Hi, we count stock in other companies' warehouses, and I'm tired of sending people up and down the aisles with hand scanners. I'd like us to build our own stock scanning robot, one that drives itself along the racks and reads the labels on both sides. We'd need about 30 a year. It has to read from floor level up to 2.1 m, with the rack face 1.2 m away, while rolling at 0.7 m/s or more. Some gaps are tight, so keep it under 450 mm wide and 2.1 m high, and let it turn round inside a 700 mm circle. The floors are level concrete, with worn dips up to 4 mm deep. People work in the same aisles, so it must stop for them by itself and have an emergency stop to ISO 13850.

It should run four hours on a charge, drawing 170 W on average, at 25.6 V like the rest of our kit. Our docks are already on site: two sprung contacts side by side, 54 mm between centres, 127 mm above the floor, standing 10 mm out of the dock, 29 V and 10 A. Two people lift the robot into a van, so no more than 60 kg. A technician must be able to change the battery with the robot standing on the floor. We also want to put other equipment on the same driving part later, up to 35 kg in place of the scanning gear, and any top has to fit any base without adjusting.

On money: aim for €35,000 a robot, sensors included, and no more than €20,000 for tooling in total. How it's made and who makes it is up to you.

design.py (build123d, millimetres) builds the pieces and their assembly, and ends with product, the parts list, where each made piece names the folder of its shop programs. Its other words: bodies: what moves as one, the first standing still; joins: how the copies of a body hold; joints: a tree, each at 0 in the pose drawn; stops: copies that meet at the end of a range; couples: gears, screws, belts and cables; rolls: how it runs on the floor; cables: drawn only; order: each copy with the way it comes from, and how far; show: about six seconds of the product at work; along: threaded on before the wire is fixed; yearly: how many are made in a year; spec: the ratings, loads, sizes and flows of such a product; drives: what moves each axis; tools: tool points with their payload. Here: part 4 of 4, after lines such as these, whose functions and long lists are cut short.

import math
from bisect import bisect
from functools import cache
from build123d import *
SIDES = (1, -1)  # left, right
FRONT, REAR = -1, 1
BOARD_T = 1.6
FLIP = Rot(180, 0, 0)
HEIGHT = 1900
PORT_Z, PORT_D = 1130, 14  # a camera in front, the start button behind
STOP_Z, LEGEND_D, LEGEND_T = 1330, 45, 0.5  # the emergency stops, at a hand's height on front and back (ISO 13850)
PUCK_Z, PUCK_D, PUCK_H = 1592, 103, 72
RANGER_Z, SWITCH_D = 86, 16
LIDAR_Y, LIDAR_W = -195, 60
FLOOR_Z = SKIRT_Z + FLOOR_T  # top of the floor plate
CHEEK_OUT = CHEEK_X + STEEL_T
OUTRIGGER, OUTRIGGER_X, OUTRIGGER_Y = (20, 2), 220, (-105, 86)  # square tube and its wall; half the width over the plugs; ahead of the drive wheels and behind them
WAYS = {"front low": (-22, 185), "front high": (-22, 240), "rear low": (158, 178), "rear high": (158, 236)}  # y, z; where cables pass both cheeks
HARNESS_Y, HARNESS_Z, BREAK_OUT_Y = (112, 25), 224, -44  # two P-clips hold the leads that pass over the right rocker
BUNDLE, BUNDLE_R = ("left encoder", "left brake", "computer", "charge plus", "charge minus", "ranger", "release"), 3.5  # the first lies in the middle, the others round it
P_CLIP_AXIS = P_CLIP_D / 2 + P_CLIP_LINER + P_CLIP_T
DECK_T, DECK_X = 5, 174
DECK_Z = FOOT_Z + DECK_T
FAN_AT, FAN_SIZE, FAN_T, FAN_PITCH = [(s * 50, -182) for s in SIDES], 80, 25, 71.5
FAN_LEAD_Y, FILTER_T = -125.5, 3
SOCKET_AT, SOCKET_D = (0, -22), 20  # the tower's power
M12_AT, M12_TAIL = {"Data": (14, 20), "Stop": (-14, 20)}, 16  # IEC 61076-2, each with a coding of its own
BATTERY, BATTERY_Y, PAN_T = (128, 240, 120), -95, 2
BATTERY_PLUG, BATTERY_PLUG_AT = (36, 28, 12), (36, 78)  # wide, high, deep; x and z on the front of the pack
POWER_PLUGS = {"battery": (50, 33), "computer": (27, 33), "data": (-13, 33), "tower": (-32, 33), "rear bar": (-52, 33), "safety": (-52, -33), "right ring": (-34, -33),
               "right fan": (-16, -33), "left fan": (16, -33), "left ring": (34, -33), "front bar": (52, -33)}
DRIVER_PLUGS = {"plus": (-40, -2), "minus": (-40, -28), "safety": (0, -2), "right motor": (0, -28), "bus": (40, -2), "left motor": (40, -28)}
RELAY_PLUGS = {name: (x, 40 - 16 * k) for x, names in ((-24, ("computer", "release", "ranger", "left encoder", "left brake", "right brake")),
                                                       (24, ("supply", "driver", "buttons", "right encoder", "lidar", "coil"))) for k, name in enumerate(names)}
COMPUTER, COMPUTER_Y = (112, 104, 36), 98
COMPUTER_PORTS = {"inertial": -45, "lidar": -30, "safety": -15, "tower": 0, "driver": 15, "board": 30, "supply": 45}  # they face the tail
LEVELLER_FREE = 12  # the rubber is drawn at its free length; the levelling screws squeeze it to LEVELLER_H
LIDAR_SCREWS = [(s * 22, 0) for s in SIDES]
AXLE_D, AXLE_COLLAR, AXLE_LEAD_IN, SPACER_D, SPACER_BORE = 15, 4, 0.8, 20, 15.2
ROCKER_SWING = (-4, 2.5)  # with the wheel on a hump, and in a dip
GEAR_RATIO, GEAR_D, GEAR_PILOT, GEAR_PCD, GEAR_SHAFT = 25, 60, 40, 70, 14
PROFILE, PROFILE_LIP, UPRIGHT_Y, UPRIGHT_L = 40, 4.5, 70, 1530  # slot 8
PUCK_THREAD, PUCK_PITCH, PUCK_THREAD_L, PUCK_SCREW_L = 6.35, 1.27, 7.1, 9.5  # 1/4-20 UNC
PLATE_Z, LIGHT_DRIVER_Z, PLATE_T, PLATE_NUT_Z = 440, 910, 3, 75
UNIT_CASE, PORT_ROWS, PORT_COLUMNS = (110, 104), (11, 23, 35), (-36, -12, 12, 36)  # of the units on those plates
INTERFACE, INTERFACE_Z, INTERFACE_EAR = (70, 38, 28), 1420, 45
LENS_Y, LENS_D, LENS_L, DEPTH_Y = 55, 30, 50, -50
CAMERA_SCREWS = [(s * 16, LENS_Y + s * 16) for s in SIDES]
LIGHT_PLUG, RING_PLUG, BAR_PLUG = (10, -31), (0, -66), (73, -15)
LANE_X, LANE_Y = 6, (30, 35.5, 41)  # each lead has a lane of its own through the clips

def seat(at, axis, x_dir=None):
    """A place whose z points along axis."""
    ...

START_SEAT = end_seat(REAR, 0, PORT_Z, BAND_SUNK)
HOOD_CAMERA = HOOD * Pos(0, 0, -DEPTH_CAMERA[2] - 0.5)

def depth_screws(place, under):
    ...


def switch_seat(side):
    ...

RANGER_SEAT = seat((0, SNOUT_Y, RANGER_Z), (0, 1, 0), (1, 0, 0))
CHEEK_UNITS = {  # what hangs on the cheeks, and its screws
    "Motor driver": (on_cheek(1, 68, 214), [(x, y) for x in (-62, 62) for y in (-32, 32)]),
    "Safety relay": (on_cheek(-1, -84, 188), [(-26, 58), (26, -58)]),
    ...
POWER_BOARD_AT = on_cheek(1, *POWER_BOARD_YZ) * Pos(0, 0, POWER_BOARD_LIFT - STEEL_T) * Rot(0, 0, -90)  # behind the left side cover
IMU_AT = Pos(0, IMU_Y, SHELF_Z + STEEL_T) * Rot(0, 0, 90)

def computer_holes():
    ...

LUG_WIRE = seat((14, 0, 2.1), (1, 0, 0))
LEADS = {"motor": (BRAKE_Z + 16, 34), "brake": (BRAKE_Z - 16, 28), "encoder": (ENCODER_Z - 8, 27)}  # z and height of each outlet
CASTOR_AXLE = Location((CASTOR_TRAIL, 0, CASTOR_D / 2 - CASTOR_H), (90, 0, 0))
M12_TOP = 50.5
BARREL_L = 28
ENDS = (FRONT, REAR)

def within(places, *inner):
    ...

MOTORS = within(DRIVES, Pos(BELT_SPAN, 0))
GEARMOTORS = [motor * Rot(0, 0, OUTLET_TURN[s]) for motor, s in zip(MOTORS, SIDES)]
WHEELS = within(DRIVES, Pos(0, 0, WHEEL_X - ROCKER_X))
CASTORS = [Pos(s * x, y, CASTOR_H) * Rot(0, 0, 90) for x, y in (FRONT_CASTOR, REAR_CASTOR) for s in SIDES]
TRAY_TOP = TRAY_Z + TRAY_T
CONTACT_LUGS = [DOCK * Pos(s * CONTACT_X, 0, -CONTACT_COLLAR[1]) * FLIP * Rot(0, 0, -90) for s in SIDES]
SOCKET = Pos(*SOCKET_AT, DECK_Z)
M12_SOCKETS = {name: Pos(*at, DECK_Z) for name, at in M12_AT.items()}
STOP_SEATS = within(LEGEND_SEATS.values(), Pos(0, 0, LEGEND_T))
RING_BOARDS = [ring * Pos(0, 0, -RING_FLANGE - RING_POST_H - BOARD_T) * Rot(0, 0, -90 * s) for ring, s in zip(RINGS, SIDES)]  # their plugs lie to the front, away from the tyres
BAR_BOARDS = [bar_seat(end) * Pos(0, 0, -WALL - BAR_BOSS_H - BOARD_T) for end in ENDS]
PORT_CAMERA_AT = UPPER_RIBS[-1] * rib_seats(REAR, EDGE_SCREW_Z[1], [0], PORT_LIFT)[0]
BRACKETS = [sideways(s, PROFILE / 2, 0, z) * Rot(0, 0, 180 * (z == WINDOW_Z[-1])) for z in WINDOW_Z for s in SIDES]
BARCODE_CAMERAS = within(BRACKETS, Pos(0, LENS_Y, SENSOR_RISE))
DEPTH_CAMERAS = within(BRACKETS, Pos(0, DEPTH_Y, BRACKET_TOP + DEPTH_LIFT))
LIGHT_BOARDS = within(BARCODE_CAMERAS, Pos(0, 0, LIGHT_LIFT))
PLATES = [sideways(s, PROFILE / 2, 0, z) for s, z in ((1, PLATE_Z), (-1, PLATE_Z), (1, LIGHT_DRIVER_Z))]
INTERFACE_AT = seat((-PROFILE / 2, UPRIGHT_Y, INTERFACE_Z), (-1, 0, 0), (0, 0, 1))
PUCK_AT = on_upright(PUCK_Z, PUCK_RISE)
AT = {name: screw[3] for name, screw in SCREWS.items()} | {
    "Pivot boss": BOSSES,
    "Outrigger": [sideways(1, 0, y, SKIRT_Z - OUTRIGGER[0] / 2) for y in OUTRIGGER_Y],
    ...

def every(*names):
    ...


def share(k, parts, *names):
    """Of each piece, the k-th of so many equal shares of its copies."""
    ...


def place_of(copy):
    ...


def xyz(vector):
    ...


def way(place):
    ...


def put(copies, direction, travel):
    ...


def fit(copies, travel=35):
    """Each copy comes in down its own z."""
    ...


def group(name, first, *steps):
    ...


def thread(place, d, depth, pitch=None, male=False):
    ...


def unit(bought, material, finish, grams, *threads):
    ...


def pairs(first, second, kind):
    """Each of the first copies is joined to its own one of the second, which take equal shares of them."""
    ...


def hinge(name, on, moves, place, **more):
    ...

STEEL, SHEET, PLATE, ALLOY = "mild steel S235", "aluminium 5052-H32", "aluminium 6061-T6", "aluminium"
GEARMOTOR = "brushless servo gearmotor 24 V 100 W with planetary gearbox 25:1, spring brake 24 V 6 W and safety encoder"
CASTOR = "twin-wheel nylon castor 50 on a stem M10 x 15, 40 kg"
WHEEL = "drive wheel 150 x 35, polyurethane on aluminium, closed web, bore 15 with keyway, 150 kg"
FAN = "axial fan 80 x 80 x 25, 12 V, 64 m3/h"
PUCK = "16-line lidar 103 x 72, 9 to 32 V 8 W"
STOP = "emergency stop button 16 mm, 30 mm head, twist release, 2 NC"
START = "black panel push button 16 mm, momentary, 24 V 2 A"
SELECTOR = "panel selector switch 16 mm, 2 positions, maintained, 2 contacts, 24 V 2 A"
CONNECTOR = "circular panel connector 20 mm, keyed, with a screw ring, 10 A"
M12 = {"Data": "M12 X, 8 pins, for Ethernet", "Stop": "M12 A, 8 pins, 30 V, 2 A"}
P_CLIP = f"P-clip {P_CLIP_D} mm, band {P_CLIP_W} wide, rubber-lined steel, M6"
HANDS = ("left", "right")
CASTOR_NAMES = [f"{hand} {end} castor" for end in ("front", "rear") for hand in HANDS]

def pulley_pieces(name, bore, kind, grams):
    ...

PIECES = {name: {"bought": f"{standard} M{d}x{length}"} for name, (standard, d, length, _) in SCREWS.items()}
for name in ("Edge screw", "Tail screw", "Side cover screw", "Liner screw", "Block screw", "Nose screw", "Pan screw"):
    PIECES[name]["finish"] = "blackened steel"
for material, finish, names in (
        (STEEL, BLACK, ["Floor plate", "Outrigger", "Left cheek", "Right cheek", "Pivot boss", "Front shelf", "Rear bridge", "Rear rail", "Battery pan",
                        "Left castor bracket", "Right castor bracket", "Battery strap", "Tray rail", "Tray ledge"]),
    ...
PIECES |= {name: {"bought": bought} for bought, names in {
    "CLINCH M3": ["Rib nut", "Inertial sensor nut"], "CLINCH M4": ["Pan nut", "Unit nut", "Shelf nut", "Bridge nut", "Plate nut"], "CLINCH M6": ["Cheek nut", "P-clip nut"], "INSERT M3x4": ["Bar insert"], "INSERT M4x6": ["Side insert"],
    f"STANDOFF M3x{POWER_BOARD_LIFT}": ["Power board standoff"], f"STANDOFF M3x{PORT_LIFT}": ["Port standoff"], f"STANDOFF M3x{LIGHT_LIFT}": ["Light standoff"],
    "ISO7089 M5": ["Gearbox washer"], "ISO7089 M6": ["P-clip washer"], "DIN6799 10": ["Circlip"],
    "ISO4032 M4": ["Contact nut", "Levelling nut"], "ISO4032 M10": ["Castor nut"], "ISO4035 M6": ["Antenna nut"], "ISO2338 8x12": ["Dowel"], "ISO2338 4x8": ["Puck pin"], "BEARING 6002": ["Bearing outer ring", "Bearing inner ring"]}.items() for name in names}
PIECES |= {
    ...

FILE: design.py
    **dict.fromkeys(("Axle key", "Motor key"), unit("parallel key DIN6885 A 5 x 5 x 25, steel C45", "steel C45", "steel", 4.7)),
    "Grommet": unit("rubber grommet for a 25 mm hole, 25 x 19, 3 mm panel", "rubber", "black rubber", 2.8) | {"flexible": True},
    "Lead grommet": unit("rubber grommet for a 13 mm hole, 13 x 9, 2 mm panel", "rubber", "black rubber", 1) | {"flexible": True},
    "Fan grommet": unit("rubber grommet for a 7 mm hole, 7 x 4, 5 mm panel", "rubber", "black rubber", 0.5) | {"flexible": True},
    "Stop buffer": unit("polyurethane buffer sleeve 16 x 9 x 10, 90 Shore A", "TPU", "#b5482a rubber", 2),
    "Leveller": unit(f"rubber spacer 10 x 4.2 x {LEVELLER_FREE}, 70 Shore A", "rubber", "black rubber", 0.95),
    "Trunk clip": unit("nylon cable saddle 40 x 24, 14 wide, M6, black", "PA6", "black plastic", 3.5),
    "P-clip band": unit(P_CLIP, "zinc steel", "zinc steel", 9.3),
    "P-clip liner": unit(P_CLIP, "rubber", "black rubber", 1.5) | {"flexible": True},
    **pulley_pieces("Axle pulley", AXLE_D, "flanged", 94.5),
    **pulley_pieces("Motor pulley", GEAR_SHAFT, "without flanges", 91),
    "Belt": unit("timing belt round-tooth 5 mm, 15 wide, endless, 375 long, 75 teeth", "rubber", "black rubber", 19) | {"flexible": True},
    "Wheel hub": unit(WHEEL, ALLOY, "#4a4d52 paint", 535),
    "Tyre": unit(WHEEL, "TPU", "black rubber", 210),
    "Gearbox housing": unit(GEARMOTOR, "steel", "steel", 560, *[thread(Rot(0, 0, 90 * k) * Pos(GEAR_PCD / 2, 0), 5, 6) for k in range(4)]),
    "Gearbox output": unit(GEARMOTOR, "steel", "steel", 400),
    "Motor stator": unit(GEARMOTOR, "steel", "black paint", 620),
    "Motor rotor": unit(GEARMOTOR, "steel", "steel", 240),
    "Brake body": unit(GEARMOTOR, "steel", "zinc steel", 220),
    "Brake disc": unit(GEARMOTOR, "steel", "steel", 22),
    "Encoder case": unit(GEARMOTOR, "PA6", "black plastic", 20),
    "Encoder disc": unit(GEARMOTOR, ALLOY, ALLOY, 3),
    "Castor stem": unit(CASTOR, "zinc steel", "zinc steel", 23.3, thread(FLIP, 10, 15, male=True)),
    "Castor hood": unit(CASTOR, "PA6", "black plastic", 27.6),
    "Castor wheel": unit(CASTOR, "PA6", "black plastic", 17.3),
    "Battery": unit("LiFePO4 battery pack 25.6 V 30 Ah, 40 A, with protection board, thermistor and a main relay on a remote input", "cells in a plastic case", "#2b3a4a plastic", 7000),
    "Motor driver": unit("two-channel brushless servo driver 24 V, 2 x 15 A, CAN, with safe stop inputs", ALLOY, "black anodised aluminium", 420),
    "Safety relay": unit("safety controller 24 V 3 W, two channels, with speed monitor for two encoders, outputs 2 A", "PA6", "#e3b616 plastic", 220),
    "Contactor": unit("sealed DC contactor 50 A, coil 24 V 2 W", "PA6", "black plastic", 130),
    "Fuse holder": unit("bolt-down fuse holder with MIDI fuse 32 V 30 A", "PA6", "black plastic", 35),
    "Board fuse": unit("bolt-down fuse holder with blade fuse 32 V 10 A", "PA6", "black plastic", 30),
    "Charge guard": unit("ideal diode module 40 V 20 A with a blade fuse 15 A", "PA6", "black plastic", 40),
    "Navigation computer": unit("fanless computer 19 V 25 W", ALLOY, "dark grey paint", 620, *[thread(Pos(x, y) * FLIP, 3, 7) for x, y in computer_holes()]),
    "Inertial sensor": unit("inertial measurement unit, USB 5 V 0.5 W", ALLOY, "#c8641e paint", 18),
    "Vision computer": unit("fanless GPU computer 24 V 40 W with eight USB 3 ports, a trigger output and Wi-Fi", ALLOY, "dark grey paint", 1000),
    "Network switch": unit("ten-port PoE switch 24 V 6 W", ALLOY, "#3a4a5c paint", 450),
    "Light driver": unit("six-channel constant-current LED strobe controller 24 V 6 W, pulses of 3 A", ALLOY, "dark grey paint", 320),
    "Light lens": unit("ring lens 60 x 34 x 12 for 14 LEDs, 50 degrees", "acrylic", "clear", 22),
    "Puck interface": unit("lidar interface box with PoE splitter and fuse, 48 V in, 12 V 24 W out", "ABS", "black plastic", 90),
    "Ranger": unit("ultrasonic safety sensor 16 mm, wide beam, 1 m, 24 V 1 W", ALLOY, "black anodised aluminium", 14, thread(Pos(0, 0, -0.5), SWITCH_D, 13.5, 1, True)),
    "Safety lidar": unit("safety laser scanner 270 degrees, 24 V 4 W", ALLOY, "black plastic", 300, *[thread(Pos(x, y) * FLIP, 3, 7) for x, y in LIDAR_SCREWS]),
    "Puck body": unit(PUCK, ALLOY, "#80858b paint", 790, thread(FLIP, PUCK_THREAD, PUCK_THREAD_L, PUCK_PITCH)),
    "Puck screw": unit("button head socket screw 1/4-20 UNC x 3/8", "mild steel", "zinc steel", 3.7, thread(Pos(), PUCK_THREAD, PUCK_SCREW_L, PUCK_PITCH, True)),
    "Puck window": unit(PUCK, "PC", "#10151a plastic", 40),
    "Depth camera": unit("stereo depth camera 90 x 25 x 25, USB 5 V 2 W", ALLOY, "#2a2d31 paint", 75, *[thread(p, 3, 5) for p in depth_screws(Pos(), 0)]),
    "Barcode camera": unit("global-shutter camera 12 MP with C-mount lens, PoE 3 W", ALLOY, "black anodised aluminium", 190, *[thread(Pos(x, y - LENS_Y), 3, 6) for x, y in CAMERA_SCREWS]),
    "Port camera": unit("wide-angle camera module, USB 5 V 1 W", "PA6", "black plastic", 20),
    "Antenna": unit("stub antenna 2.4 and 5 GHz, bulkhead M6", "TPE", "black plastic", 10, thread(Pos(), 6, 9, male=True)),
    "Fan frame": unit(FAN, "PBT-GF30", "black plastic", 43.5),
    "Fan rotor": unit(FAN, "PBT-GF30", "dark grey plastic", 30),
    "Filter mat": unit("fan filter mat 80 x 80 x 3, open-cell, with a peel-off adhesive rim", "foam", "black foam", 0.6),
    "Tower socket": unit(CONNECTOR, "zinc", "nickel", 25, thread(Pos(), SOCKET_D, 14, 1.5, True), thread(Pos(0, 0, 11), SOCKET_D, 9, 1, True)),
    "Tower plug": unit(CONNECTOR, "zinc", "nickel", 40, thread(Pos(0, 0, 11), SOCKET_D, 7, 1)),
    **{f"{name} socket": unit(f"circular panel socket {kind}", "brass", "nickel", 21, thread(Pos(), M12_TAIL, 15, 1.5, True), thread(Pos(0, 0, 4), 12, 9, 1)) for name, kind in M12.items()},
    **{f"{name} plug": unit(f"circular cable plug {kind}, straight", "PA6", "black plastic", 23, thread(Pos(0, 0, 4), 12, 8.5, 1, True)) for name, kind in M12.items()},
    "Lean warning": unit("self-adhesive warning label 90 x 50, printed: may tip over, do not lean", "PVC", "yellow plastic", 2),
    "Stop legend": unit("yellow legend disc 45 mm for a 16 mm stop button", "PVC", "yellow plastic", 1),
    "Stop body": unit(STOP, "PA6", "black plastic", 5, thread(Pos(0, 0, -0.5), SWITCH_D, 9, 1, True)),
    "Stop head": unit(STOP, "PA6", "red plastic", 6),
    "Stop contacts": unit(STOP, "PA6", "grey plastic", 5),
    "Start body": unit(START, ALLOY, "black anodised aluminium", 8, thread(Pos(0, 0, -0.5), SWITCH_D, 13.5, 1, True)),
    "Start button": unit(START, ALLOY, "black anodised aluminium", 1),
    **dict.fromkeys(("Isolator knob", "Release knob"), unit(SELECTOR, "PA6", "black plastic", 4)),
    **dict.fromkeys(("Isolator contacts", "Release contacts"), unit(SELECTOR, "PA6", "black plastic", 9, thread(Pos(0, 0, -0.5), SWITCH_D, 13.5, 1, True))),
}

ON_ROCKER = ("Castor block", "Castor block screw", "Rocker post", "Rocker screw", "Pivot bush", "Stop sleeve", "Stop buffer", "Stop screw", "Bearing outer ring", "Belt", "Tension cam", "Cam screw",
             "Gearbox washer", "Gearbox screw", "Gearbox housing", "Motor stator", "Brake body", "Encoder case")
ON_AXLE = ("Axle", "Bearing inner ring", "Pulley shim", "Wheel spacer", "Axle key", "Axle pulley", "Axle pulley set screws", "Wheel hub", "Tyre", "Wheel washer", "Wheel screw")
BODIES = {"frame": ["Floor plate-1"], "front stop head": ["Stop head-1"], "rear stop head": ["Stop head-2"], "start button": ["Start button-1"], "isolator": ["Isolator knob-1"], "brake release": ["Release knob-1"]}
JOINTS = [{"name": name, "type": "slide", "on": "frame", "moves": name, "at": xyz(place.position), "axis": way(place * FLIP), "range": [0, stroke]}
          for name, place, stroke in (("front stop head", STOP_SEATS[0], 4), ("rear stop head", STOP_SEATS[1], 4), ("start button", START_SEAT, 1.8))]
JOINTS += [hinge(name, "frame", name, switch_seat(s), range=[0, 90]) for name, s in zip(("isolator", "brake release"), SIDES)]
COUPLES, STOPS = [], []
for k, (hand, side) in enumerate(zip(HANDS, SIDES)):
    rocker, wheel, gearbox, rotor = (f"{hand} {link}" for link in ("rocker", "wheel", "gearbox", "rotor"))
    BODIES |= {rocker: [f"{hand.title()} inner rocker-1", f"{hand.title()} outer rocker-1", f"Castor stem-{k + 3}", *share(k, 2, *ON_ROCKER)], wheel: share(k, 2, *ON_AXLE),
               gearbox: share(k, 2, "Gearbox output", "Motor key", "Motor pulley", "Motor pulley set screws"), rotor: share(k, 2, "Motor rotor", "Brake disc", "Encoder disc")}
    forward = FLIP if side < 0 else Pos()  # all these axes point along +x
    # The floor sets a rocker, under its drive wheel and its castor
    JOINTS += [hinge(rocker, "frame", rocker, AT["Pivot boss"][k] * forward, range=list(ROCKER_SWING), holds_by="load"), hinge(wheel, rocker, wheel, WHEELS[k] * forward),
               hinge(gearbox, rocker, gearbox, MOTORS[k] * forward), hinge(rotor, rocker, rotor, MOTORS[k] * forward)]
    STOPS += [{"joint": rocker, "at": angle, "between": [f"Stop buffer-{k + 1}", f"{hand.title()} cheek-1"]} for angle in ROCKER_SWING]
    COUPLES += [{"follows": gearbox, "drive": wheel, "between": share(k, 2, "Motor pulley", "Axle pulley"), "belt": f"Belt-{k + 1}"},
                {"follows": rotor, "drive": gearbox, "ratio": GEAR_RATIO, "between": share(k, 2, "Motor rotor", "Gearbox output"), "unit": True}]
ROLLING = [[f"{hand} wheel", f"Tyre-{k + 1}"] for k, hand in enumerate(HANDS)]
for k, castor in enumerate(CASTOR_NAMES):
    BODIES[castor] = [f"Castor hood-{k + 1}"]
    JOINTS.append(hinge(castor, "frame" if k < 2 else f"{HANDS[k - 2]} rocker", castor, CASTORS[k]))
    for number, copy in enumerate(share(k, 4, "Castor wheel"), 1):
        BODIES[f"{castor} wheel {number}"] = [copy]
        JOINTS.append(hinge(f"{castor} wheel {number}", castor, f"{castor} wheel {number}", CASTORS[k] * CASTOR_AXLE))
        ROLLING.append([f"{castor} wheel {number}", copy])

CHEEKS, RIBS = every("Left cheek", "Right cheek"), every("Front rib", "Rear rib", "Upper rib")
ROCKER_PLATES = every("Left inner rocker", "Left outer rocker", "Right inner rocker", "Right outer rocker")
END_COVERS = every("Nose cover", "Tail cover")
CASTOR_BRACKETS = every("Left castor bracket", "Right castor bracket")
GLAZED = [f"{shell}-{number}" for hand, k in (("Left", 1), ("Right", 2)) for shell, number in ((f"{hand} lower shell", 1),) * 2 + (("Upper shell", k),)]
JOINS = [
    # MIG fillets
    *[[cheek, part, "weld"] for cheek in CHEEKS for part in every("Floor plate", "Front shelf", "Battery strap", "Rear bridge", "Rear rail", "Tray rail")],
    *pairs(every("Outrigger"), ["Floor plate-1"], "weld"), *pairs(every("Pivot boss"), CHEEKS, "weld"), *pairs(every("Tray ledge"), CHEEKS, "weld"), *pairs(CASTOR_BRACKETS, CHEEKS, "weld"), *pairs(CASTOR_BRACKETS, ["Front shelf-1"], "weld"),
    *pairs(every("Outrigger plug"), every("Outrigger"), "press"), *pairs(every("Cheek nut"), CHEEKS, "press"), *pairs(every("Deck nut", "Dowel"), ["Deck-1"], "press"), *pairs(every("Pan nut"), CASTOR_BRACKETS, "press"),
    *pairs(every("Inertial sensor nut"), ["Battery strap-1"], "press"), *pairs(every("Power board standoff"), CHEEKS[:1], "press"),
    *[[pin, f"Upright-{1 + (place_of(pin).position.Y > 0)}", "press"] for pin in every("Spring pin")],
    *[[nut, CHEEKS[place_of(nut).position.X < 0], "press"] for nut in every("Unit nut", "P-clip nut")], *pairs(every("Plate nut"), every("Equipment plate"), "press"),
    *pairs(every("Shelf nut"), ["Front shelf-1"], "press"), *pairs(every("Bridge nut"), ["Rear bridge-1"], "press"),
    *pairs(every("Rib nut"), RIBS[:6], "press"), *pairs(every("Port standoff"), RIBS[-1:], "press"), *pairs(every("Light standoff"), every("Sensor bracket"), "press"),
    *pairs(every("Puck pin"), ["Puck bracket-1"], "press"), *pairs(every("Pivot bush"), ROCKER_PLATES, "press"), *pairs(every("Bearing outer ring")[::2], ROCKER_PLATES[::2], "press"), *pairs(every("Bearing inner ring"), every("Axle"), "press"),
    *pairs(every("Bar insert"), END_COVERS, "press"), *pairs(every("Side insert"), END_COVERS, "press"),
    # Acrylic adhesive; the foam is self-adhesive
    *pairs(every("Window"), GLAZED, "glue"), *pairs(every("Bar lens"), END_COVERS, "glue"), *pairs(every("Ring lens"), every("Left side cover", "Right side cover"), "glue"),
    *pairs(every("Shell lug"), every("Left lower shell", "Right lower shell"), "glue"), *pairs(every("Battery pad"), every("Front shelf", "Battery strap"), "glue"),
    *pairs(every("Lens gasket"), every("Barcode camera"), "glue"), *pairs(every("Depth gasket"), every("Depth camera")[:6], "glue"), *pairs(every("Light lens"), every("Scan light board"), "glue"),
    *pairs(every("Filter mat"), ["Deck-1"], "glue"), *pairs(every("Lean warning"), every("Front band", "Rear band"), "glue"),
]

ABOVE, BELOW, AHEAD, BEHIND = (0, 0, 1), (0, 0, -1), (0, -1, 0), (0, 1, 0)


def cheek_steps(k):
    """Its nuts and standoffs are pressed in before it is welded, and plugged for the coat."""
    own = lambda *names: [copy for copy in every(*names) if place_of(copy).position.X * SIDES[k] > 0]
    standoffs = [put(own("Power board standoff"), (-1, 0, 0), 14)] if k == 0 else []
    return [group(f"{HANDS[k]} cheek", [CHEEKS[k]], *fit(own("Cheek nut", "Unit nut", "P-clip nut"), 10), *standoffs), put([f"@{HANDS[k]} cheek"], (SIDES[k], 0, 0), 30)]


def rocker_steps(k):
    """The outer bearing is pressed on to the axle by its inner ring; the outer plate then slides over it, and on to the posts' spigots."""
    hand, out, inboard = HANDS[k], (SIDES[k], 0, 0), (-SIDES[k], 0, 0)
    own = lambda *names: share(k, 2, *names)
    screws, shims, keys, bushes = own("Rocker screw"), own("Pulley shim"), own("Axle key"), own("Pivot bush")
    bearings = [share(2 * k + j, 4, "Bearing outer ring", "Bearing inner ring") for j in (0, 1)]
    return [
        group(f"{hand} outer plate", [f"{hand.title()} outer rocker-1"], *fit(bushes[1:])),
        group(f"{hand} rocker", [f"{hand.title()} inner rocker-1"], put(bearings[0], out, 15), *fit(bushes[:1]), put(own("Axle"), inboard, 95),
              put(own("Castor block"), inboard, 20), *fit(own("Castor block screw")), put(own("Tension cam"), inboard, 20), *fit(own("Cam screw")),
              put(own("Gearbox housing", "Gearbox output", "Motor stator", "Motor rotor", "Brake body", "Brake disc", "Encoder case", "Encoder disc"), inboard, 50), *fit(own("Gearbox washer")), *fit(own("Gearbox screw")),
              put(shims[:1], out, 85), *fit(keys[:1] + own("Motor key"), 10), put(own("Axle pulley", "Axle pulley set screws"), out, 85), put(own("Belt"), out, 75),
              put(own("Motor pulley", "Motor pulley set screws"), out, 35), put(shims[1:], out, 55), put(bearings[1], out, 55), put(own("Rocker post"), out, 20), *fit(screws[::2]),
              put([f"@{hand} outer plate"], out, 55), *fit(screws[1::2]), put(own("Wheel spacer"), out, 45), *fit(keys[1:], 10), put(own("Wheel hub", "Tyre"), out, 45),
              *fit(own("Wheel washer")), *fit(own("Wheel screw")), *fit(own("Stop sleeve")), *fit(own("Stop buffer")), *fit(own("Stop screw")), castor_step(k + 2)),
        put(own("Pivot shim"), out, 60), put([f"@{hand} rocker"], out, 290), put(own("Circlip"), BELOW, 25)]


def castor_step(k):
    return put(share(k, 4, "Castor stem", "Castor hood", "Castor wheel"), BELOW, 25)


def sensor_steps(k):
    own = lambda *names: share(k, 6, *names)
    return [group(f"sensor head {k + 1}", own("Sensor bracket"), *fit(own("Light standoff")), *fit(own("Lead grommet"), 10), put(own("Barcode camera"), way(BRACKETS[k] * FLIP), 105), *fit(own("Camera screw")),
                  put(own("Depth camera spacer"), way(BRACKETS[k]), 30), *fit(share(k, 7, "Depth camera")), *fit(own("Depth camera screw")),
                  *fit(own("Scan light board")), *fit(own("Light screw")), *fit(own("Light lens")), *fit(own("Lens gasket", "Depth gasket"))),
            put([f"@sensor head {k + 1}"], way(BRACKETS[k]), 30)]


def plate_steps(k):
    return [group(f"plate {k + 1}", share(k, 3, "Equipment plate"), *fit(share(k, 3, "Plate nut"), 8)), put([f"@plate {k + 1}"], way(PLATES[k]), 35)]


def rib_steps(k):
    rib, toward = RIBS[k], AHEAD if k % 2 == 0 else BEHIND
    if 6 <= k < 8:
        return [put([rib], toward, 30)]
    fittings = fit(share(k, 6, "Rib nut"), 8) if k < 6 else [*fit(every("Port standoff"), 8), put(every("Port camera"), BEHIND, 40), *fit(every("Port camera screw"))]
    return [group(f"rib {k + 1}", [rib], *fittings), put([f"@rib {k + 1}"], toward, 30)]


def upright_steps(k):
    """The nuts slide in at the top of the slots, and their springs keep them where they are set; the pins then place ribs and brackets."""
    own = lambda name: [copy for copy in every(name) if place_of(copy).position.Y * ENDS[k] > 0]
    return [group(f"upright {k + 1}", share(k, 2, "Upright"), put(own("Hammer nut"), ABOVE, UPRIGHT_L), *fit(own("Spring pin"), 12), *fit(own("Trunk clip")), *fit(own("Clip screw")))]


def cover_steps(k, *more):
    own = lambda *names: share(k, 2, *names)
    return group(("nose", "tail")[k], [END_COVERS[k]], *fit(own("Bar insert", "Side insert", "Bar lens"), 10), *more, put(own("Bar board"), (BEHIND, AHEAD)[k], 120), *fit(own("Bar board screw")))


def band_steps(k):
    """Each band has a stop button, and the rear one also the start button."""
    own = lambda *names: share(k, 2, *names)
    nuts, start = every("Switch nut")[3:], every("Start body", "Start button")
    return group(("front band", "rear band")[k], [("Front band-1", "Rear band-1")[k]], *fit(own("Lean warning"), 10), *fit(own("Stop legend")), *fit(own("Stop body", "Stop head") + start * k),
                 *fit((nuts[:1], nuts[1:])[k]), put(own("Stop contacts"), (BEHIND, AHEAD)[k], 45))


def shell_steps(k):
    hand, out, inboard = HANDS[k].title(), (SIDES[k], 0, 0), (-SIDES[k], 0, 0)
    windows, own = share(k, 2, "Window"), lambda *names: share(k, 2, *names)
    return [group(f"{hand} lower shell", [f"{hand} lower shell-1"], put(windows[:2], inboard, 70), *fit(own("Shell lug"), 10)),
            {"put": [f"@{hand} lower shell"], "path": [[0, 0, DECK_T + 1], [SIDES[k] * 120, 0, 0]]},
            group(f"{hand} upper shell", own("Upper shell"), put(windows[2:], inboard, 70)), put([f"@{hand} upper shell"], out, 70),
            group(f"{hand} side", [f"{hand} side cover-1"], put(own("Ring lens"), inboard, 70), *fit(own("Ring standoff")), put(own("Ring board"), inboard, 60), *fit(own("Ring board screw"))),
            put([f"@{hand} side"], out, 90)]


ORDER = [
    {"put": ["Floor plate-1"]}, put(every("Outrigger"), BELOW, 20), put(["Battery strap-1"], ABOVE, 20), *cheek_steps(0), *cheek_steps(1), *fit(every("Pivot boss")), put(["Front shelf-1"], AHEAD, 120), put(CASTOR_BRACKETS, AHEAD, 70),
    put(every("Tray ledge"), BEHIND, 160), put(every("Rear bridge", "Rear rail", "Tray rail"), BEHIND, 70),
    *fit(every("Shelf nut", "Bridge nut", "Pan nut", "Inertial sensor nut", "Grommet"), 10), *fit(every("Outrigger plug"), 15),
    put(["Pivot shaft-1"], (1, 0, 0), 260), *fit(every("Shaft set screw"), 12), castor_step(0), castor_step(1), *fit(every("Castor nut")),
    *rocker_steps(0), *rocker_steps(1),
    *fit(every(*CHEEK_UNITS), 110), *fit(every("Unit screw")), *fit(every("Power board", "Inertial sensor")), *fit(every("Power board screw", "Inertial sensor screw")),
    *[step for k in range(2) for step in fit(share(k, 2, "P-clip band", "P-clip liner"))], *fit(every("P-clip washer")), *fit(every("P-clip screw")),
    group("contacts", ["Contact block-1"], put(every("Contact sleeve"), AHEAD, 20), *fit(every("Charging contact")), *fit(every("Contact screw")),
          *fit(every("Ring terminal")), *fit(every("Lock washer")), *fit(every("Contact nut"))), put(["@contacts"], BEHIND, 30), *fit(every("Block screw")),
    put(["Slot liner-1"], AHEAD, 110), *fit(every("Liner screw")),
    group("lidar", ["Lidar plate-1"], *fit(["Safety lidar-1"]), *fit(every("Lidar screw"))), *fit(every("Leveller")), put(["@lidar"], ABOVE, 110), *fit(every("Levelling screw")), *fit(every("Levelling nut"), 10),
    # The battery is changed on the floor, with the tower in place: side covers and nose come off, the nose's screws by an angled key in the slot
    put(every("Battery pad"), BELOW, 20), group("battery", ["Battery pan-1"], put(["Battery-1"], ABOVE, 70)), put(["@battery"], AHEAD, 270), *fit(every("Pan screw"), 15),
    cover_steps(0), put(["@nose"], AHEAD, 170), *fit(every("Nose screw"), 50),
    group("deck", ["Deck-1"], *fit(every("Deck nut", "Dowel", "Tower socket", "Data socket", "Stop socket", "Fan grommet")), put(every("Fan frame", "Fan rotor"), ABOVE, 35),
          *fit(every("Socket nut", "Signal socket nut", "Fan screw")), *fit(every("Filter mat"))), put(["@deck"], ABOVE, 30), *fit(every("Deck screw")),
    *upright_steps(0), *upright_steps(1),
    group("tower", ["Tower flange-1"], put(["@upright 1"], ABOVE, 20), put(["@upright 2"], BEHIND, 90), *fit(every("Foot screw")), put(["Gusset-1"], AHEAD, 40), put(["Gusset-2"], BEHIND, 40),
          *fit(every("Gusset foot screw", "Gusset screw")), *fit(every("Top plate")), *fit(every("Top screw", "Antenna")), *fit(every("Antenna nut"), 12),
          *[step for k in range(3) for step in plate_steps(k)], *fit(every("Plate screw")), *fit(every("Vision computer", "Network switch", "Light driver", "Puck interface"), 100), *fit(every("Equipment screw", "Interface screw")),
          *[step for k in range(6) for step in sensor_steps(k)], *fit(every("Bracket screw")), *[step for k in range(len(RIBS)) for step in rib_steps(k)], *fit(every("Rib screw")),
          group("puck", ["Puck bracket-1"], *fit(every("Puck pin"), 10), *fit(every("Puck body", "Puck window")), *fit(every("Puck screw"), 15)), put(["@puck"], BEHIND, 40), *fit(every("Puck bracket screw"))),
    put(["@tower"], ABOVE, 60), *fit(every("Tower screw")), *[{"put": every(plug), "path": [[0, 0, 15], [s * 200, 0, 0]]} for plug, s in (("Tower plug", 1), ("Data plug", 1), ("Stop plug", -1))],
    # The tray goes in and comes out with the tower in place; all its plugs face the tail
    group("tray", ["Electronics tray-1"], *fit(every("Navigation computer")), *fit(every("Computer screw"))), put(["@tray"], BEHIND, 180), *fit(every("Tray screw")),
    cover_steps(1, put(every("Isolator contacts", "Isolator knob", "Release contacts", "Release knob", "Ranger"), BEHIND, 65), *fit(every("Switch nut")[:3], 30)),
    put(["@tail"], BEHIND, 110), *fit(every("Tail screw")),
    # Bands and crown are screwed to the ribs before a shell goes on
    band_steps(0), band_steps(1),
    put(["@front band"], AHEAD, 130), put(["@rear band"], BEHIND, 100),
    group("crown", ["Crown-1"], *fit(["Depth camera-7"]), *fit(every("Hood camera screw"))), put(["@crown"], ABOVE, 220), *fit(every("Band screw")),
    *shell_steps(0), *shell_steps(1), *fit(every("Edge screw", "Side cover screw")),
]


def cable(d, colour, *corners, body="frame"):
    """Straight runs with bends of three and a half diameters; it starts on that body."""
    corners = [Vector(p) for p in corners]
    ways = [(b - a).normalized() for a, b in zip(corners, corners[1:])]
    through = [[body, xyz(corners[0]), xyz(ways[0])]]
    for corner, before, after in zip(corners[1:], ways, ways[1:]):
        reach = 3.5 * d * math.tan(math.radians(before.get_angle(after)) / 2)
        through += [["frame", xyz(corner - before * reach), xyz(before)], ["frame", xyz(corner + after * reach), xyz(after)]]
    return {"d": d, "finish": f"{colour} rubber", "through": [*through, ["frame", xyz(corners[-1]), xyz(ways[-1])]]}


def lead_out(place, length):
    """A terminal, and the corner that lies straight out from it."""
    return place.position, (place * Pos(0, 0, length)).position


def lead_in(place, length):
    return lead_out(place, length)[::-1]


def on_unit(name, x, y, z):
    return CHEEK_UNITS[name][0] * Pos(x, y, z)


def board_plug(name):
    return POWER_BOARD_AT * Pos(*POWER_PLUGS[name], BOARD_T)


def computer_port(name):
    return seat((COMPUTER_PORTS[name], COMPUTER_Y + COMPUTER[1] / 2 - 2, TRAY_TOP + 16), BEHIND)


def battery_plug(side, rise):
    """A lead of the power plug, on the left, or of the charging plug; each leaves outward."""
    x, z = BATTERY_PLUG_AT
    return seat((side * (x + BATTERY_PLUG[0] / 2), BATTERY_Y - (BATTERY[1] + BATTERY_PLUG[2]) / 2 - 1, FLOOR_Z + PAN_T + z + rise), (side, 0, 0))


def past(side, way, x, dy=0, dz=0):
    """A corner in line with a cheek's grommet, x from the middle, and so far beside the grommet's axis."""
    return side * x, WAYS[way][0] + dy, WAYS[way][1] + dz


def drive_lead(k, name, d, colour, length, *corners):
    z, top = LEADS[name]
    return cable(d, colour, *lead_out(GEARMOTORS[k] * seat((0, top, z), BEHIND), length), *corners, body=f"{HANDS[k]} rocker")


def clipped(name, rear, front):
    """A lead's corners behind and ahead of the P-clips, at those y."""
    k = BUNDLE.index(name)
    off = Vector(BUNDLE_R * (k > 0), 0).rotate(Axis.Z, 60 * (k - 1))
    return [(off.X - CHEEK_OUT - P_CLIP_AXIS, y, HARNESS_Z + off.Y) for y in (rear, front)]


def over_rocker(name, rear, front, drop, out):
    """Through the P-clips, and on to a socket of the safety controller; drop: its height where it has left the bundle."""
    corner, socket = lead_in(RELAY[name], out)
    return *clipped(name, rear, front), (corner.X, BREAK_OUT_Y, drop), corner, socket


def between_sockets(x):
    """On from the P-clips, and down between the safety controller's two rows of plugs, x from the middle."""
    y = CHEEK_UNITS["Safety relay"][0].position.Y
    return (-x, BREAK_OUT_Y, 220), (-x, y, 220), (-x, y, 124)


def tower_port(k, column, row=0, end=1):
    """A socket of the vision computer (0), the switch (1) or the light driver (2), in its upper (1) or lower end."""
    x, _, z = PLATES[k].position
    return seat((x + math.copysign(PLATE_T + PORT_ROWS[row], x), PORT_COLUMNS[column], z + end * (UNIT_CASE[1] / 2 - 2)), (0, 0, end))


def lane(end, column, row, z):
    """A point on a lead's way up the front or the rear upright; the columns are odd numbers."""
    return column * LANE_X / 2, end * LANE_Y[row], z


def riser(d, colour, port, way_up, top, *corners):
    """From a socket over the edge of its plate, up a lane to that height, and on by those corners."""
    return cable(d, colour, *lead_out(port, 43), lane(*way_up, port.position.Z + 56), lane(*way_up, top), *corners)


def branch(d, colour, port, way_up, terminal):
    """The same, to a terminal in a sensor bracket."""
    at = terminal.position
    return riser(d, colour, port, way_up, at.Z, (lane(*way_up, 0)[0], at.Y, at.Z), at)


DRIVER = {name: on_unit("Motor driver", x, y, 23) for name, (x, y) in DRIVER_PLUGS.items()}
RELAY = {name: on_unit("Safety relay", x, y, 21) for name, (x, y) in RELAY_PLUGS.items()}
FUSE_IN, FUSE_OUT, GUARD_IN, GUARD_OUT = (on_unit(name, x, 0, 22) for name in ("Fuse holder", "Charge guard") for x in (-13, 13))
LIDAR_PLUGS = [AT["Safety lidar"][0] * seat((s * 5, LIDAR_W / 2 + 6, 14), BEHIND) for s in SIDES]
LIGHT_SOCKETS = within(LIGHT_BOARDS, Pos(*LIGHT_PLUG) * FLIP)
TAIL = Pos(0, 0, -BARREL_L) * FLIP  # where a lead leaves a 16 mm unit

# Rail                source                                       loads
# 25.6 V, 30 A        battery's main relay, fuse holder            contactor and board fuse; the isolator's knob only switches that relay, and the pack's plug is pulled for service
# 25.6 V, 2 x 15 A    contactor                                    driver: each motor takes 5 A rated and 10 A at its peak
# 25.6 V, 10 A        board fuse, beside the fuse holder           power board, 7 A at most; each of its voltages has another kind of plug
# 25.6 V, 6.3 A       power board, fused, by the tower's plug      vision computer, and through it USB cameras and light driver; PoE switch
# 48 V, 0.6 A         PoE switch                                   six barcode cameras and the puck's interface, which makes its 12 V
# 21 V, 6 x 2.6 A     light driver, in flashes of 0.4 ms at 25 Hz  six scan lights at a set current, 55 W in a flash and 0.55 W on average
# 25.6 V, 2 A         power board, fused                           safety controller, and through it lidar, ranger, contactor coil and both brakes
# 19 V, 2.5 A         power board, converter                       navigation computer, and by USB the inertial sensor
# 12 V, 2.5 A         power board, converter                       two fans, two light rings and two light bars, each switched by the board's controller
# 29 V, 10 A          dock, by the two contacts                    the battery's charging plug, through a 15 A fuse and a diode that keeps the contacts dead
# The encoders go to the safety controller and from it on to the driver, and the driver by CAN to the navigation computer. The controller
# holds the speed to 0.8 m/s forward and 0.3 m/s in reverse, and sets the lidar's field by it; the driver speeds up at 0.5 m/s2.
# Protective stop: something in the lidar's field, or in reverse before the ranger, has the driver ramp down at 1 m/s2 and stand. It clears
# by itself 2 s after the field is free. The ranger is muted for the last 0.3 m into the dock, at 0.1 m/s.
# Emergency stop: either contact of either stop button (the two are in series), too much speed or a missed ramp also drops contactor and brakes; only this latches,
# until the start button is pressed. The brake release drops the contactor and opens both brakes, so that the robot can be pushed;
# the robot parks with a tenth of its charge left, which feeds them.
CABLES = [
    # Battery to fuse, contactor and driver, 6 mm2; the isolator's pair to the pack's relay
    cable(5, "red", *lead_out(battery_plug(1, 3.5), 80), *lead_in(FUSE_IN, 25)),
    cable(5, "red", *lead_out(FUSE_OUT, 24), (133, -107, 132), on_unit("Contactor", -9, 4, 46).position),
    cable(5, "red", on_unit("Contactor", 9, 4, 46).position, (133, -89, 150), (150, -20, 212), *lead_in(DRIVER["plus"], 40)),
    cable(5, "black", *lead_out(battery_plug(1, -3.5), 78), (143, -150, 114), (143, -70, 156), (143, -20, 194), *lead_in(DRIVER["minus"], 33)),
    cable(3, "grey", *lead_out(battery_plug(1, 10), 72), (126, -45, 212), *[past(1, "front high", x, 5, -4) for x in (126, 74)], *[past(1, "rear high", x, -7, -2) for x in (74, 101)], *lead_in(switch_seat(1) * TAIL, 14)),
    cable(5, "red", on_unit("Fuse holder", 13, -4, 21).position, on_unit("Board fuse", 13, 4, 21).position),
    # Charging, 2.5 mm2
    cable(3.5, "red", *lead_out(CONTACT_LUGS[0] * LUG_WIRE, 22), past(-1, "rear low", 40, 6, -2), past(-1, "rear low", 106, 6, -2), *clipped("charge plus", 156, 2), *between_sockets(114), *lead_in(GUARD_IN, 20)),
    cable(3.5, "red", *lead_out(GUARD_OUT, 20), *lead_in(battery_plug(-1, 4), 75)),
    cable(3.5, "black", *lead_out(CONTACT_LUGS[1] * LUG_WIRE, 18), past(-1, "rear low", 56, 2, -6), past(-1, "rear low", 111, 2, -6), *clipped("charge minus", 152, 8), *between_sockets(118), (-120, -150, 102), *lead_in(battery_plug(-1, -4), 76)),
    # Motors, encoders and brakes, each with a loop for the rocker's swing
    drive_lead(0, "motor", 7, "orange", 30, past(1, "rear low", -10, 2, 0), past(1, "rear low", 150, 2, 0), *lead_in(DRIVER["left motor"], 40)),
    drive_lead(1, "motor", 7, "orange", 30, past(1, "front low", 30, 0, -2), past(1, "front low", 160, 0, -2), *lead_in(DRIVER["right motor"], 50)),
    drive_lead(0, "encoder", 4, "green", 22, past(-1, "rear low", 64, -5, 3), past(-1, "rear low", 102, -5, 3), *over_rocker("left encoder", 148, -4, 194, 32)),
    drive_lead(1, "encoder", 4, "green", 56, (30, -18, 200), past(-1, "front low", 40, 4, 4), past(-1, "front low", 124, 4, 4), (-124, -75, 188), *lead_in(RELAY["right encoder"], 16)),
    drive_lead(0, "brake", 3, "grey", 28, past(-1, "rear low", 50, 1, 6), past(-1, "rear low", 98, 1, 6), *over_rocker("left brake", 150, -16, 196, 38)),
    drive_lead(1, "brake", 3, "grey", 44, (20, -14, 192), past(-1, "front low", 40, 5, -3), past(-1, "front low", 120, 5, -3), *lead_in(RELAY["right brake"], 12)),
    # Safety controller
    cable(4, "yellow", *lead_out(M12_SOCKETS["Stop"] * Pos(0, 0, -15) * FLIP, 22), past(-1, "front high", 45, 4, -4), past(-1, "front high", 152, 4, -4), *lead_in(RELAY["buttons"], 44)),
    cable(4, "yellow", *lead_out(LIDAR_PLUGS[1], 55), past(-1, "front low", 50, -5, 3), past(-1, "front low", 129, -5, 3), (-129, -70, 188), *lead_in(RELAY["lidar"], 21)),
    cable(3, "yellow", *lead_out(RANGER_SEAT * TAIL, 18), (-36, 160, 90), past(-1, "rear low", 36, -3, -4), past(-1, "rear low", 109, -3, -4), *over_rocker("ranger", 143, 6, 208, 26)),
    cable(3, "grey", *lead_out(switch_seat(-1) * TAIL, 16), (-110, 140, 185), *over_rocker("release", 136, 6, 198, 20)),
    cable(3, "grey", *lead_out(computer_port("safety"), 27), past(-1, "rear high", 66), past(-1, "rear high", 94), *over_rocker("computer", 132, -4, 228, 14)),

    cable(3, "grey", *lead_out(RELAY["coil"], 46), past(-1, "front low", 154, -4, -4), past(1, "front low", 60, -4, -4), past(1, "front low", 72, -6, 1), past(1, "front low", 115, -6, 1), (115, -22, 130), (115, -60, 84), on_unit("Contactor", 20, 0, 28).position),
    cable(5, "yellow", *lead_out(RELAY["driver"], 30), past(-1, "front high", 138, 4, 4), past(1, "front high", 140, 4, 4), *lead_in(DRIVER["safety"], 30)),
    # Power board; its feed is 1.5 mm2
    cable(3, "red", *lead_out(on_unit("Board fuse", -13, 0, 22), 15), (124, -135, 114), (124, -80, 114), *lead_in(board_plug("battery") * Pos(2.5, 0), 26)),
    cable(3, "black", *lead_out(battery_plug(1, -10), 76), (119, -140, 120), (119, -80, 122), *lead_in(board_plug("battery") * Pos(-2.5, 0), 21)),
    cable(4, "black", *lead_out(board_plug("computer"), 25), (123, 0, 227), past(1, "rear high", 123, -2, -5), past(1, "rear high", 78, -2, -5), (66, 165, 227), *lead_in(computer_port("supply"), 17)),
    cable(3, "grey", *lead_out(board_plug("data"), 19), (117, 0, 231), past(1, "rear high", 117, -4, 2), past(1, "rear high", 74, -4, 2), (55, 168, 232), *lead_in(computer_port("board"), 20)),
    cable(4, "black", *lead_out(board_plug("tower"), 22), past(1, "front high", 120, 0, -1), *lead_in(SOCKET * Pos(0, 0, -14) * FLIP, 20)),
    cable(3, "black", *lead_out(board_plug("safety"), 32), *[past(s, "front high", 130, -3, 5) for s in SIDES], *lead_in(RELAY["supply"], 22)),
    cable(3, "black", *lead_out(board_plug("left ring"), 52), *lead_in(RING_BOARDS[0] * Pos(*RING_PLUG) * FLIP, 18)),
    cable(3, "black", *lead_out(board_plug("right ring"), 37), past(1, "front high", 135, -6, -2), past(-1, "front high", 164, -6, -2), *lead_in(RING_BOARDS[1] * Pos(*RING_PLUG) * FLIP, 14)),
    cable(3, "black", *lead_out(board_plug("front bar"), 20), (116, -150, 150), (112, -224, 148), *lead_in(BAR_BOARDS[0] * Pos(*BAR_PLUG) * FLIP, 13)),
    cable(3, "black", *lead_out(board_plug("rear bar"), 20), (118, -20, 255), (118, 120, 255), past(1, "rear high", 118, 3, 5), past(1, "rear high", -40, 3, 5), *lead_in(BAR_BOARDS[1] * Pos(*BAR_PLUG) * FLIP, 20)),
    *[cable(2.5, "black", *lead_out(board_plug(f"{hand} fan"), out), past(1, "front high", 98 + out, dy, dz), past(1, "front high", 60, dy, dz), (x, FAN_LEAD_Y, 246), (x, FAN_LEAD_Y, DECK_Z + 12), (x, y + FAN_SIZE / 2 - 0.2, DECK_Z + 12))
      for hand, (x, y), (out, dy, dz) in zip(HANDS, FAN_AT, ((48, -2, -7), (43, -7, 2)))],
    # Data in the base, in lanes beside the computer
    cable(4, "blue", *lead_out(LIDAR_PLUGS[0], 45), (-72, -50, 216), (-72, 170, 216), *lead_in(computer_port("lidar"), 22)),
    cable(3, "grey", *lead_out(IMU_AT * seat((12, 0, 8), (1, 0, 0)), 13), (0, 16, 224), (-68, 20, 224), (-68, 162, 224), *lead_in(computer_port("inertial"), 14)),
    cable(3, "grey", *lead_out(computer_port("driver"), 25), past(1, "rear high", 70, 5, -1), past(1, "rear high", 130, 5, -1), *lead_in(DRIVER["bus"], 20)),
    cable(5, "blue", *lead_out(M12_SOCKETS["Data"] * Pos(0, 0, -15) * FLIP, 30), (68, 22, 218), (68, 178, 218), *lead_in(computer_port("tower"), 30)),
    # Tower: power and data from its plugs
    *[cable(4, "black", *lead_out(SOCKET * Pos(2 * s, 0, 42), 18), *lead_in(tower_port(k, 0, end=-1), 47)) for k, s in enumerate(SIDES)],
    cable(5, "blue", *lead_out(M12_SOCKETS["Data"] * Pos(0, 0, M12_TOP), 19), *lead_in(tower_port(1, 2, end=-1), 48)),
    cable(4, "blue", *lead_out(tower_port(0, 1, end=-1), 48), *lead_in(tower_port(1, 1, end=-1), 48)),
    # Up the front upright: USB and aerials, each to a socket of its own in the vision computer
    *[branch(3.5, "black", tower_port(0, k % 2, k // 2), (FRONT, 3 * SIDES[k % 2], k // 2), camera) for k, camera in enumerate(DEPTH_CAMERAS)],
    riser(3.5, "black", tower_port(0, 2, 2), (FRONT, 1, 0), 1580, (34, -32, 1590), (34, -62, 1610), (34, -62, 1740), (34, -100, 1772), *lead_in(HOOD_CAMERA * FLIP, 32)),
    riser(3, "black", tower_port(0, 2, 1), (FRONT, -1, 0), 1046, (-32, -30, 1056), (-32, -62, 1072), (-32, -62, PORT_Z), (-32, -98, PORT_Z), *lead_in(PORT_CAMERA_AT * Pos(0, 0, -12) * FLIP, 11)),
    *[riser(2.5, "black", tower_port(0, 3, k + 1), (FRONT, s, 2), 1770, *lead_in(antenna * Pos(0, 0, -9) * FLIP, 16)) for k, (s, antenna) in enumerate(zip(SIDES, AT["Antenna"]))],
    # Up the rear upright: Ethernet from the switch, the scan lights, and the stop and start buttons
    *[branch(4, "blue", tower_port(1, 1 + k // 2, k % 2), (REAR, 3 * SIDES[k % 2], k // 2), camera * Pos(0, 0, -36)) for k, camera in enumerate(BARCODE_CAMERAS)],
    riser(4, "blue", tower_port(1, 0), (REAR, -5, 1), 1345, (-36, 40, 1356), *lead_in(INTERFACE_AT * seat((2 - INTERFACE[0] / 2, 0, 16), (-1, 0, 0)), 24)),
    cable(5, "black", *lead_out(PUCK_AT * seat((-PUCK_D / 2 - 8, 0, 11), (-1, 0, 0)), 9), (0, 108, 1500), (-36, 104, 1484), *lead_in(INTERFACE_AT * seat((INTERFACE[0] / 2 - 2, 0, 16), (1, 0, 0)), 31)),
    riser(4, "black", tower_port(0, 2), (REAR, 1, 0), 795, *lead_in(tower_port(2, 3, end=-1), 48)),
    *[cable(3, "black", *lead_out(tower_port(2, 2 - k, end=-1), 46), (s * 10, socket.position.Y, 795), (s * 10, socket.position.Y, 740), (s * 16, 24 * s, 715), *lead_in(socket, 75)) for k, (s, socket) in enumerate(zip(SIDES, LIGHT_SOCKETS))],
    *[branch(3, "black", tower_port(2, k), (REAR, SIDES[k % 2], 1 + k // 2), socket) for k, socket in enumerate(LIGHT_SOCKETS[2:])],
    cable(4, "yellow", *lead_out(M12_SOCKETS["Stop"] * Pos(0, 0, M12_TOP), 14), lane(REAR, -5, 2, 380), lane(REAR, -5, 2, 1030), (-32, 45, 1050), (-32, 62, 1080), (-32, 62, PORT_Z), *lead_in(START_SEAT * seat((7, 0, -24), (1, 0, 0)), 25)),
    cable(4, "yellow", *lead_out(START_SEAT * seat((-7, 0, -24), (-1, 0, 0)), 25), (32, 62, PORT_Z), (32, 62, STOP_Z), *lead_in(STOP_SEATS[1] * seat((-8.65, 0, -25), (-1, 0, 0)), 23)),
    cable(4, "yellow", *lead_out(STOP_SEATS[1] * seat((8.65, 0, -25), (1, 0, 0)), 23), *lead_in(STOP_SEATS[0] * seat((-8.65, 0, -25), (-1, 0, 0)), 23)),  # on to the front one
]

product = {
    "name": "Warehouse stock scanning robot",
    "yearly": 30,
    "pieces": PIECES,
    "bodies": BODIES,
    "joins": JOINS,
    "joints": JOINTS,
    "stops": STOPS,
    "couples": COUPLES,
    "drives": [{"joint": f"{hand} wheel", "by": share(k, 2, "Motor stator", "Motor rotor"), "rated": 6, "peak": 12, "speed": 720, "brake": True} for k, hand in enumerate(HANDS)],
    "rolls": {"along": [0, -1, 0], "wheels": ROLLING},
    "tools": [{"on": "Deck-1", "at": [0, 0, DECK_Z], "payload_kg": 35}],
    "cables": CABLES,
    "order": ORDER,
    "show": [{"light": True, "seconds": 0.5}, {"move": {"roll": 600}, "seconds": 1.8}, {"move": {"roll": 520, **dict.fromkeys(CASTOR_NAMES, 180)}, "seconds": 0.6},
             {"move": {"roll": -80}, "seconds": 3}, {"move": {"roll": 0, **dict.fromkeys(CASTOR_NAMES, 360)}, "seconds": 0.6}],
    "spec": {"size": [2 * OUTRIGGER_X, None, HEIGHT], "grams": 53000, "volts": 25.6, "watts": 170, "run_hours": 4},  # the mass is an estimate
}
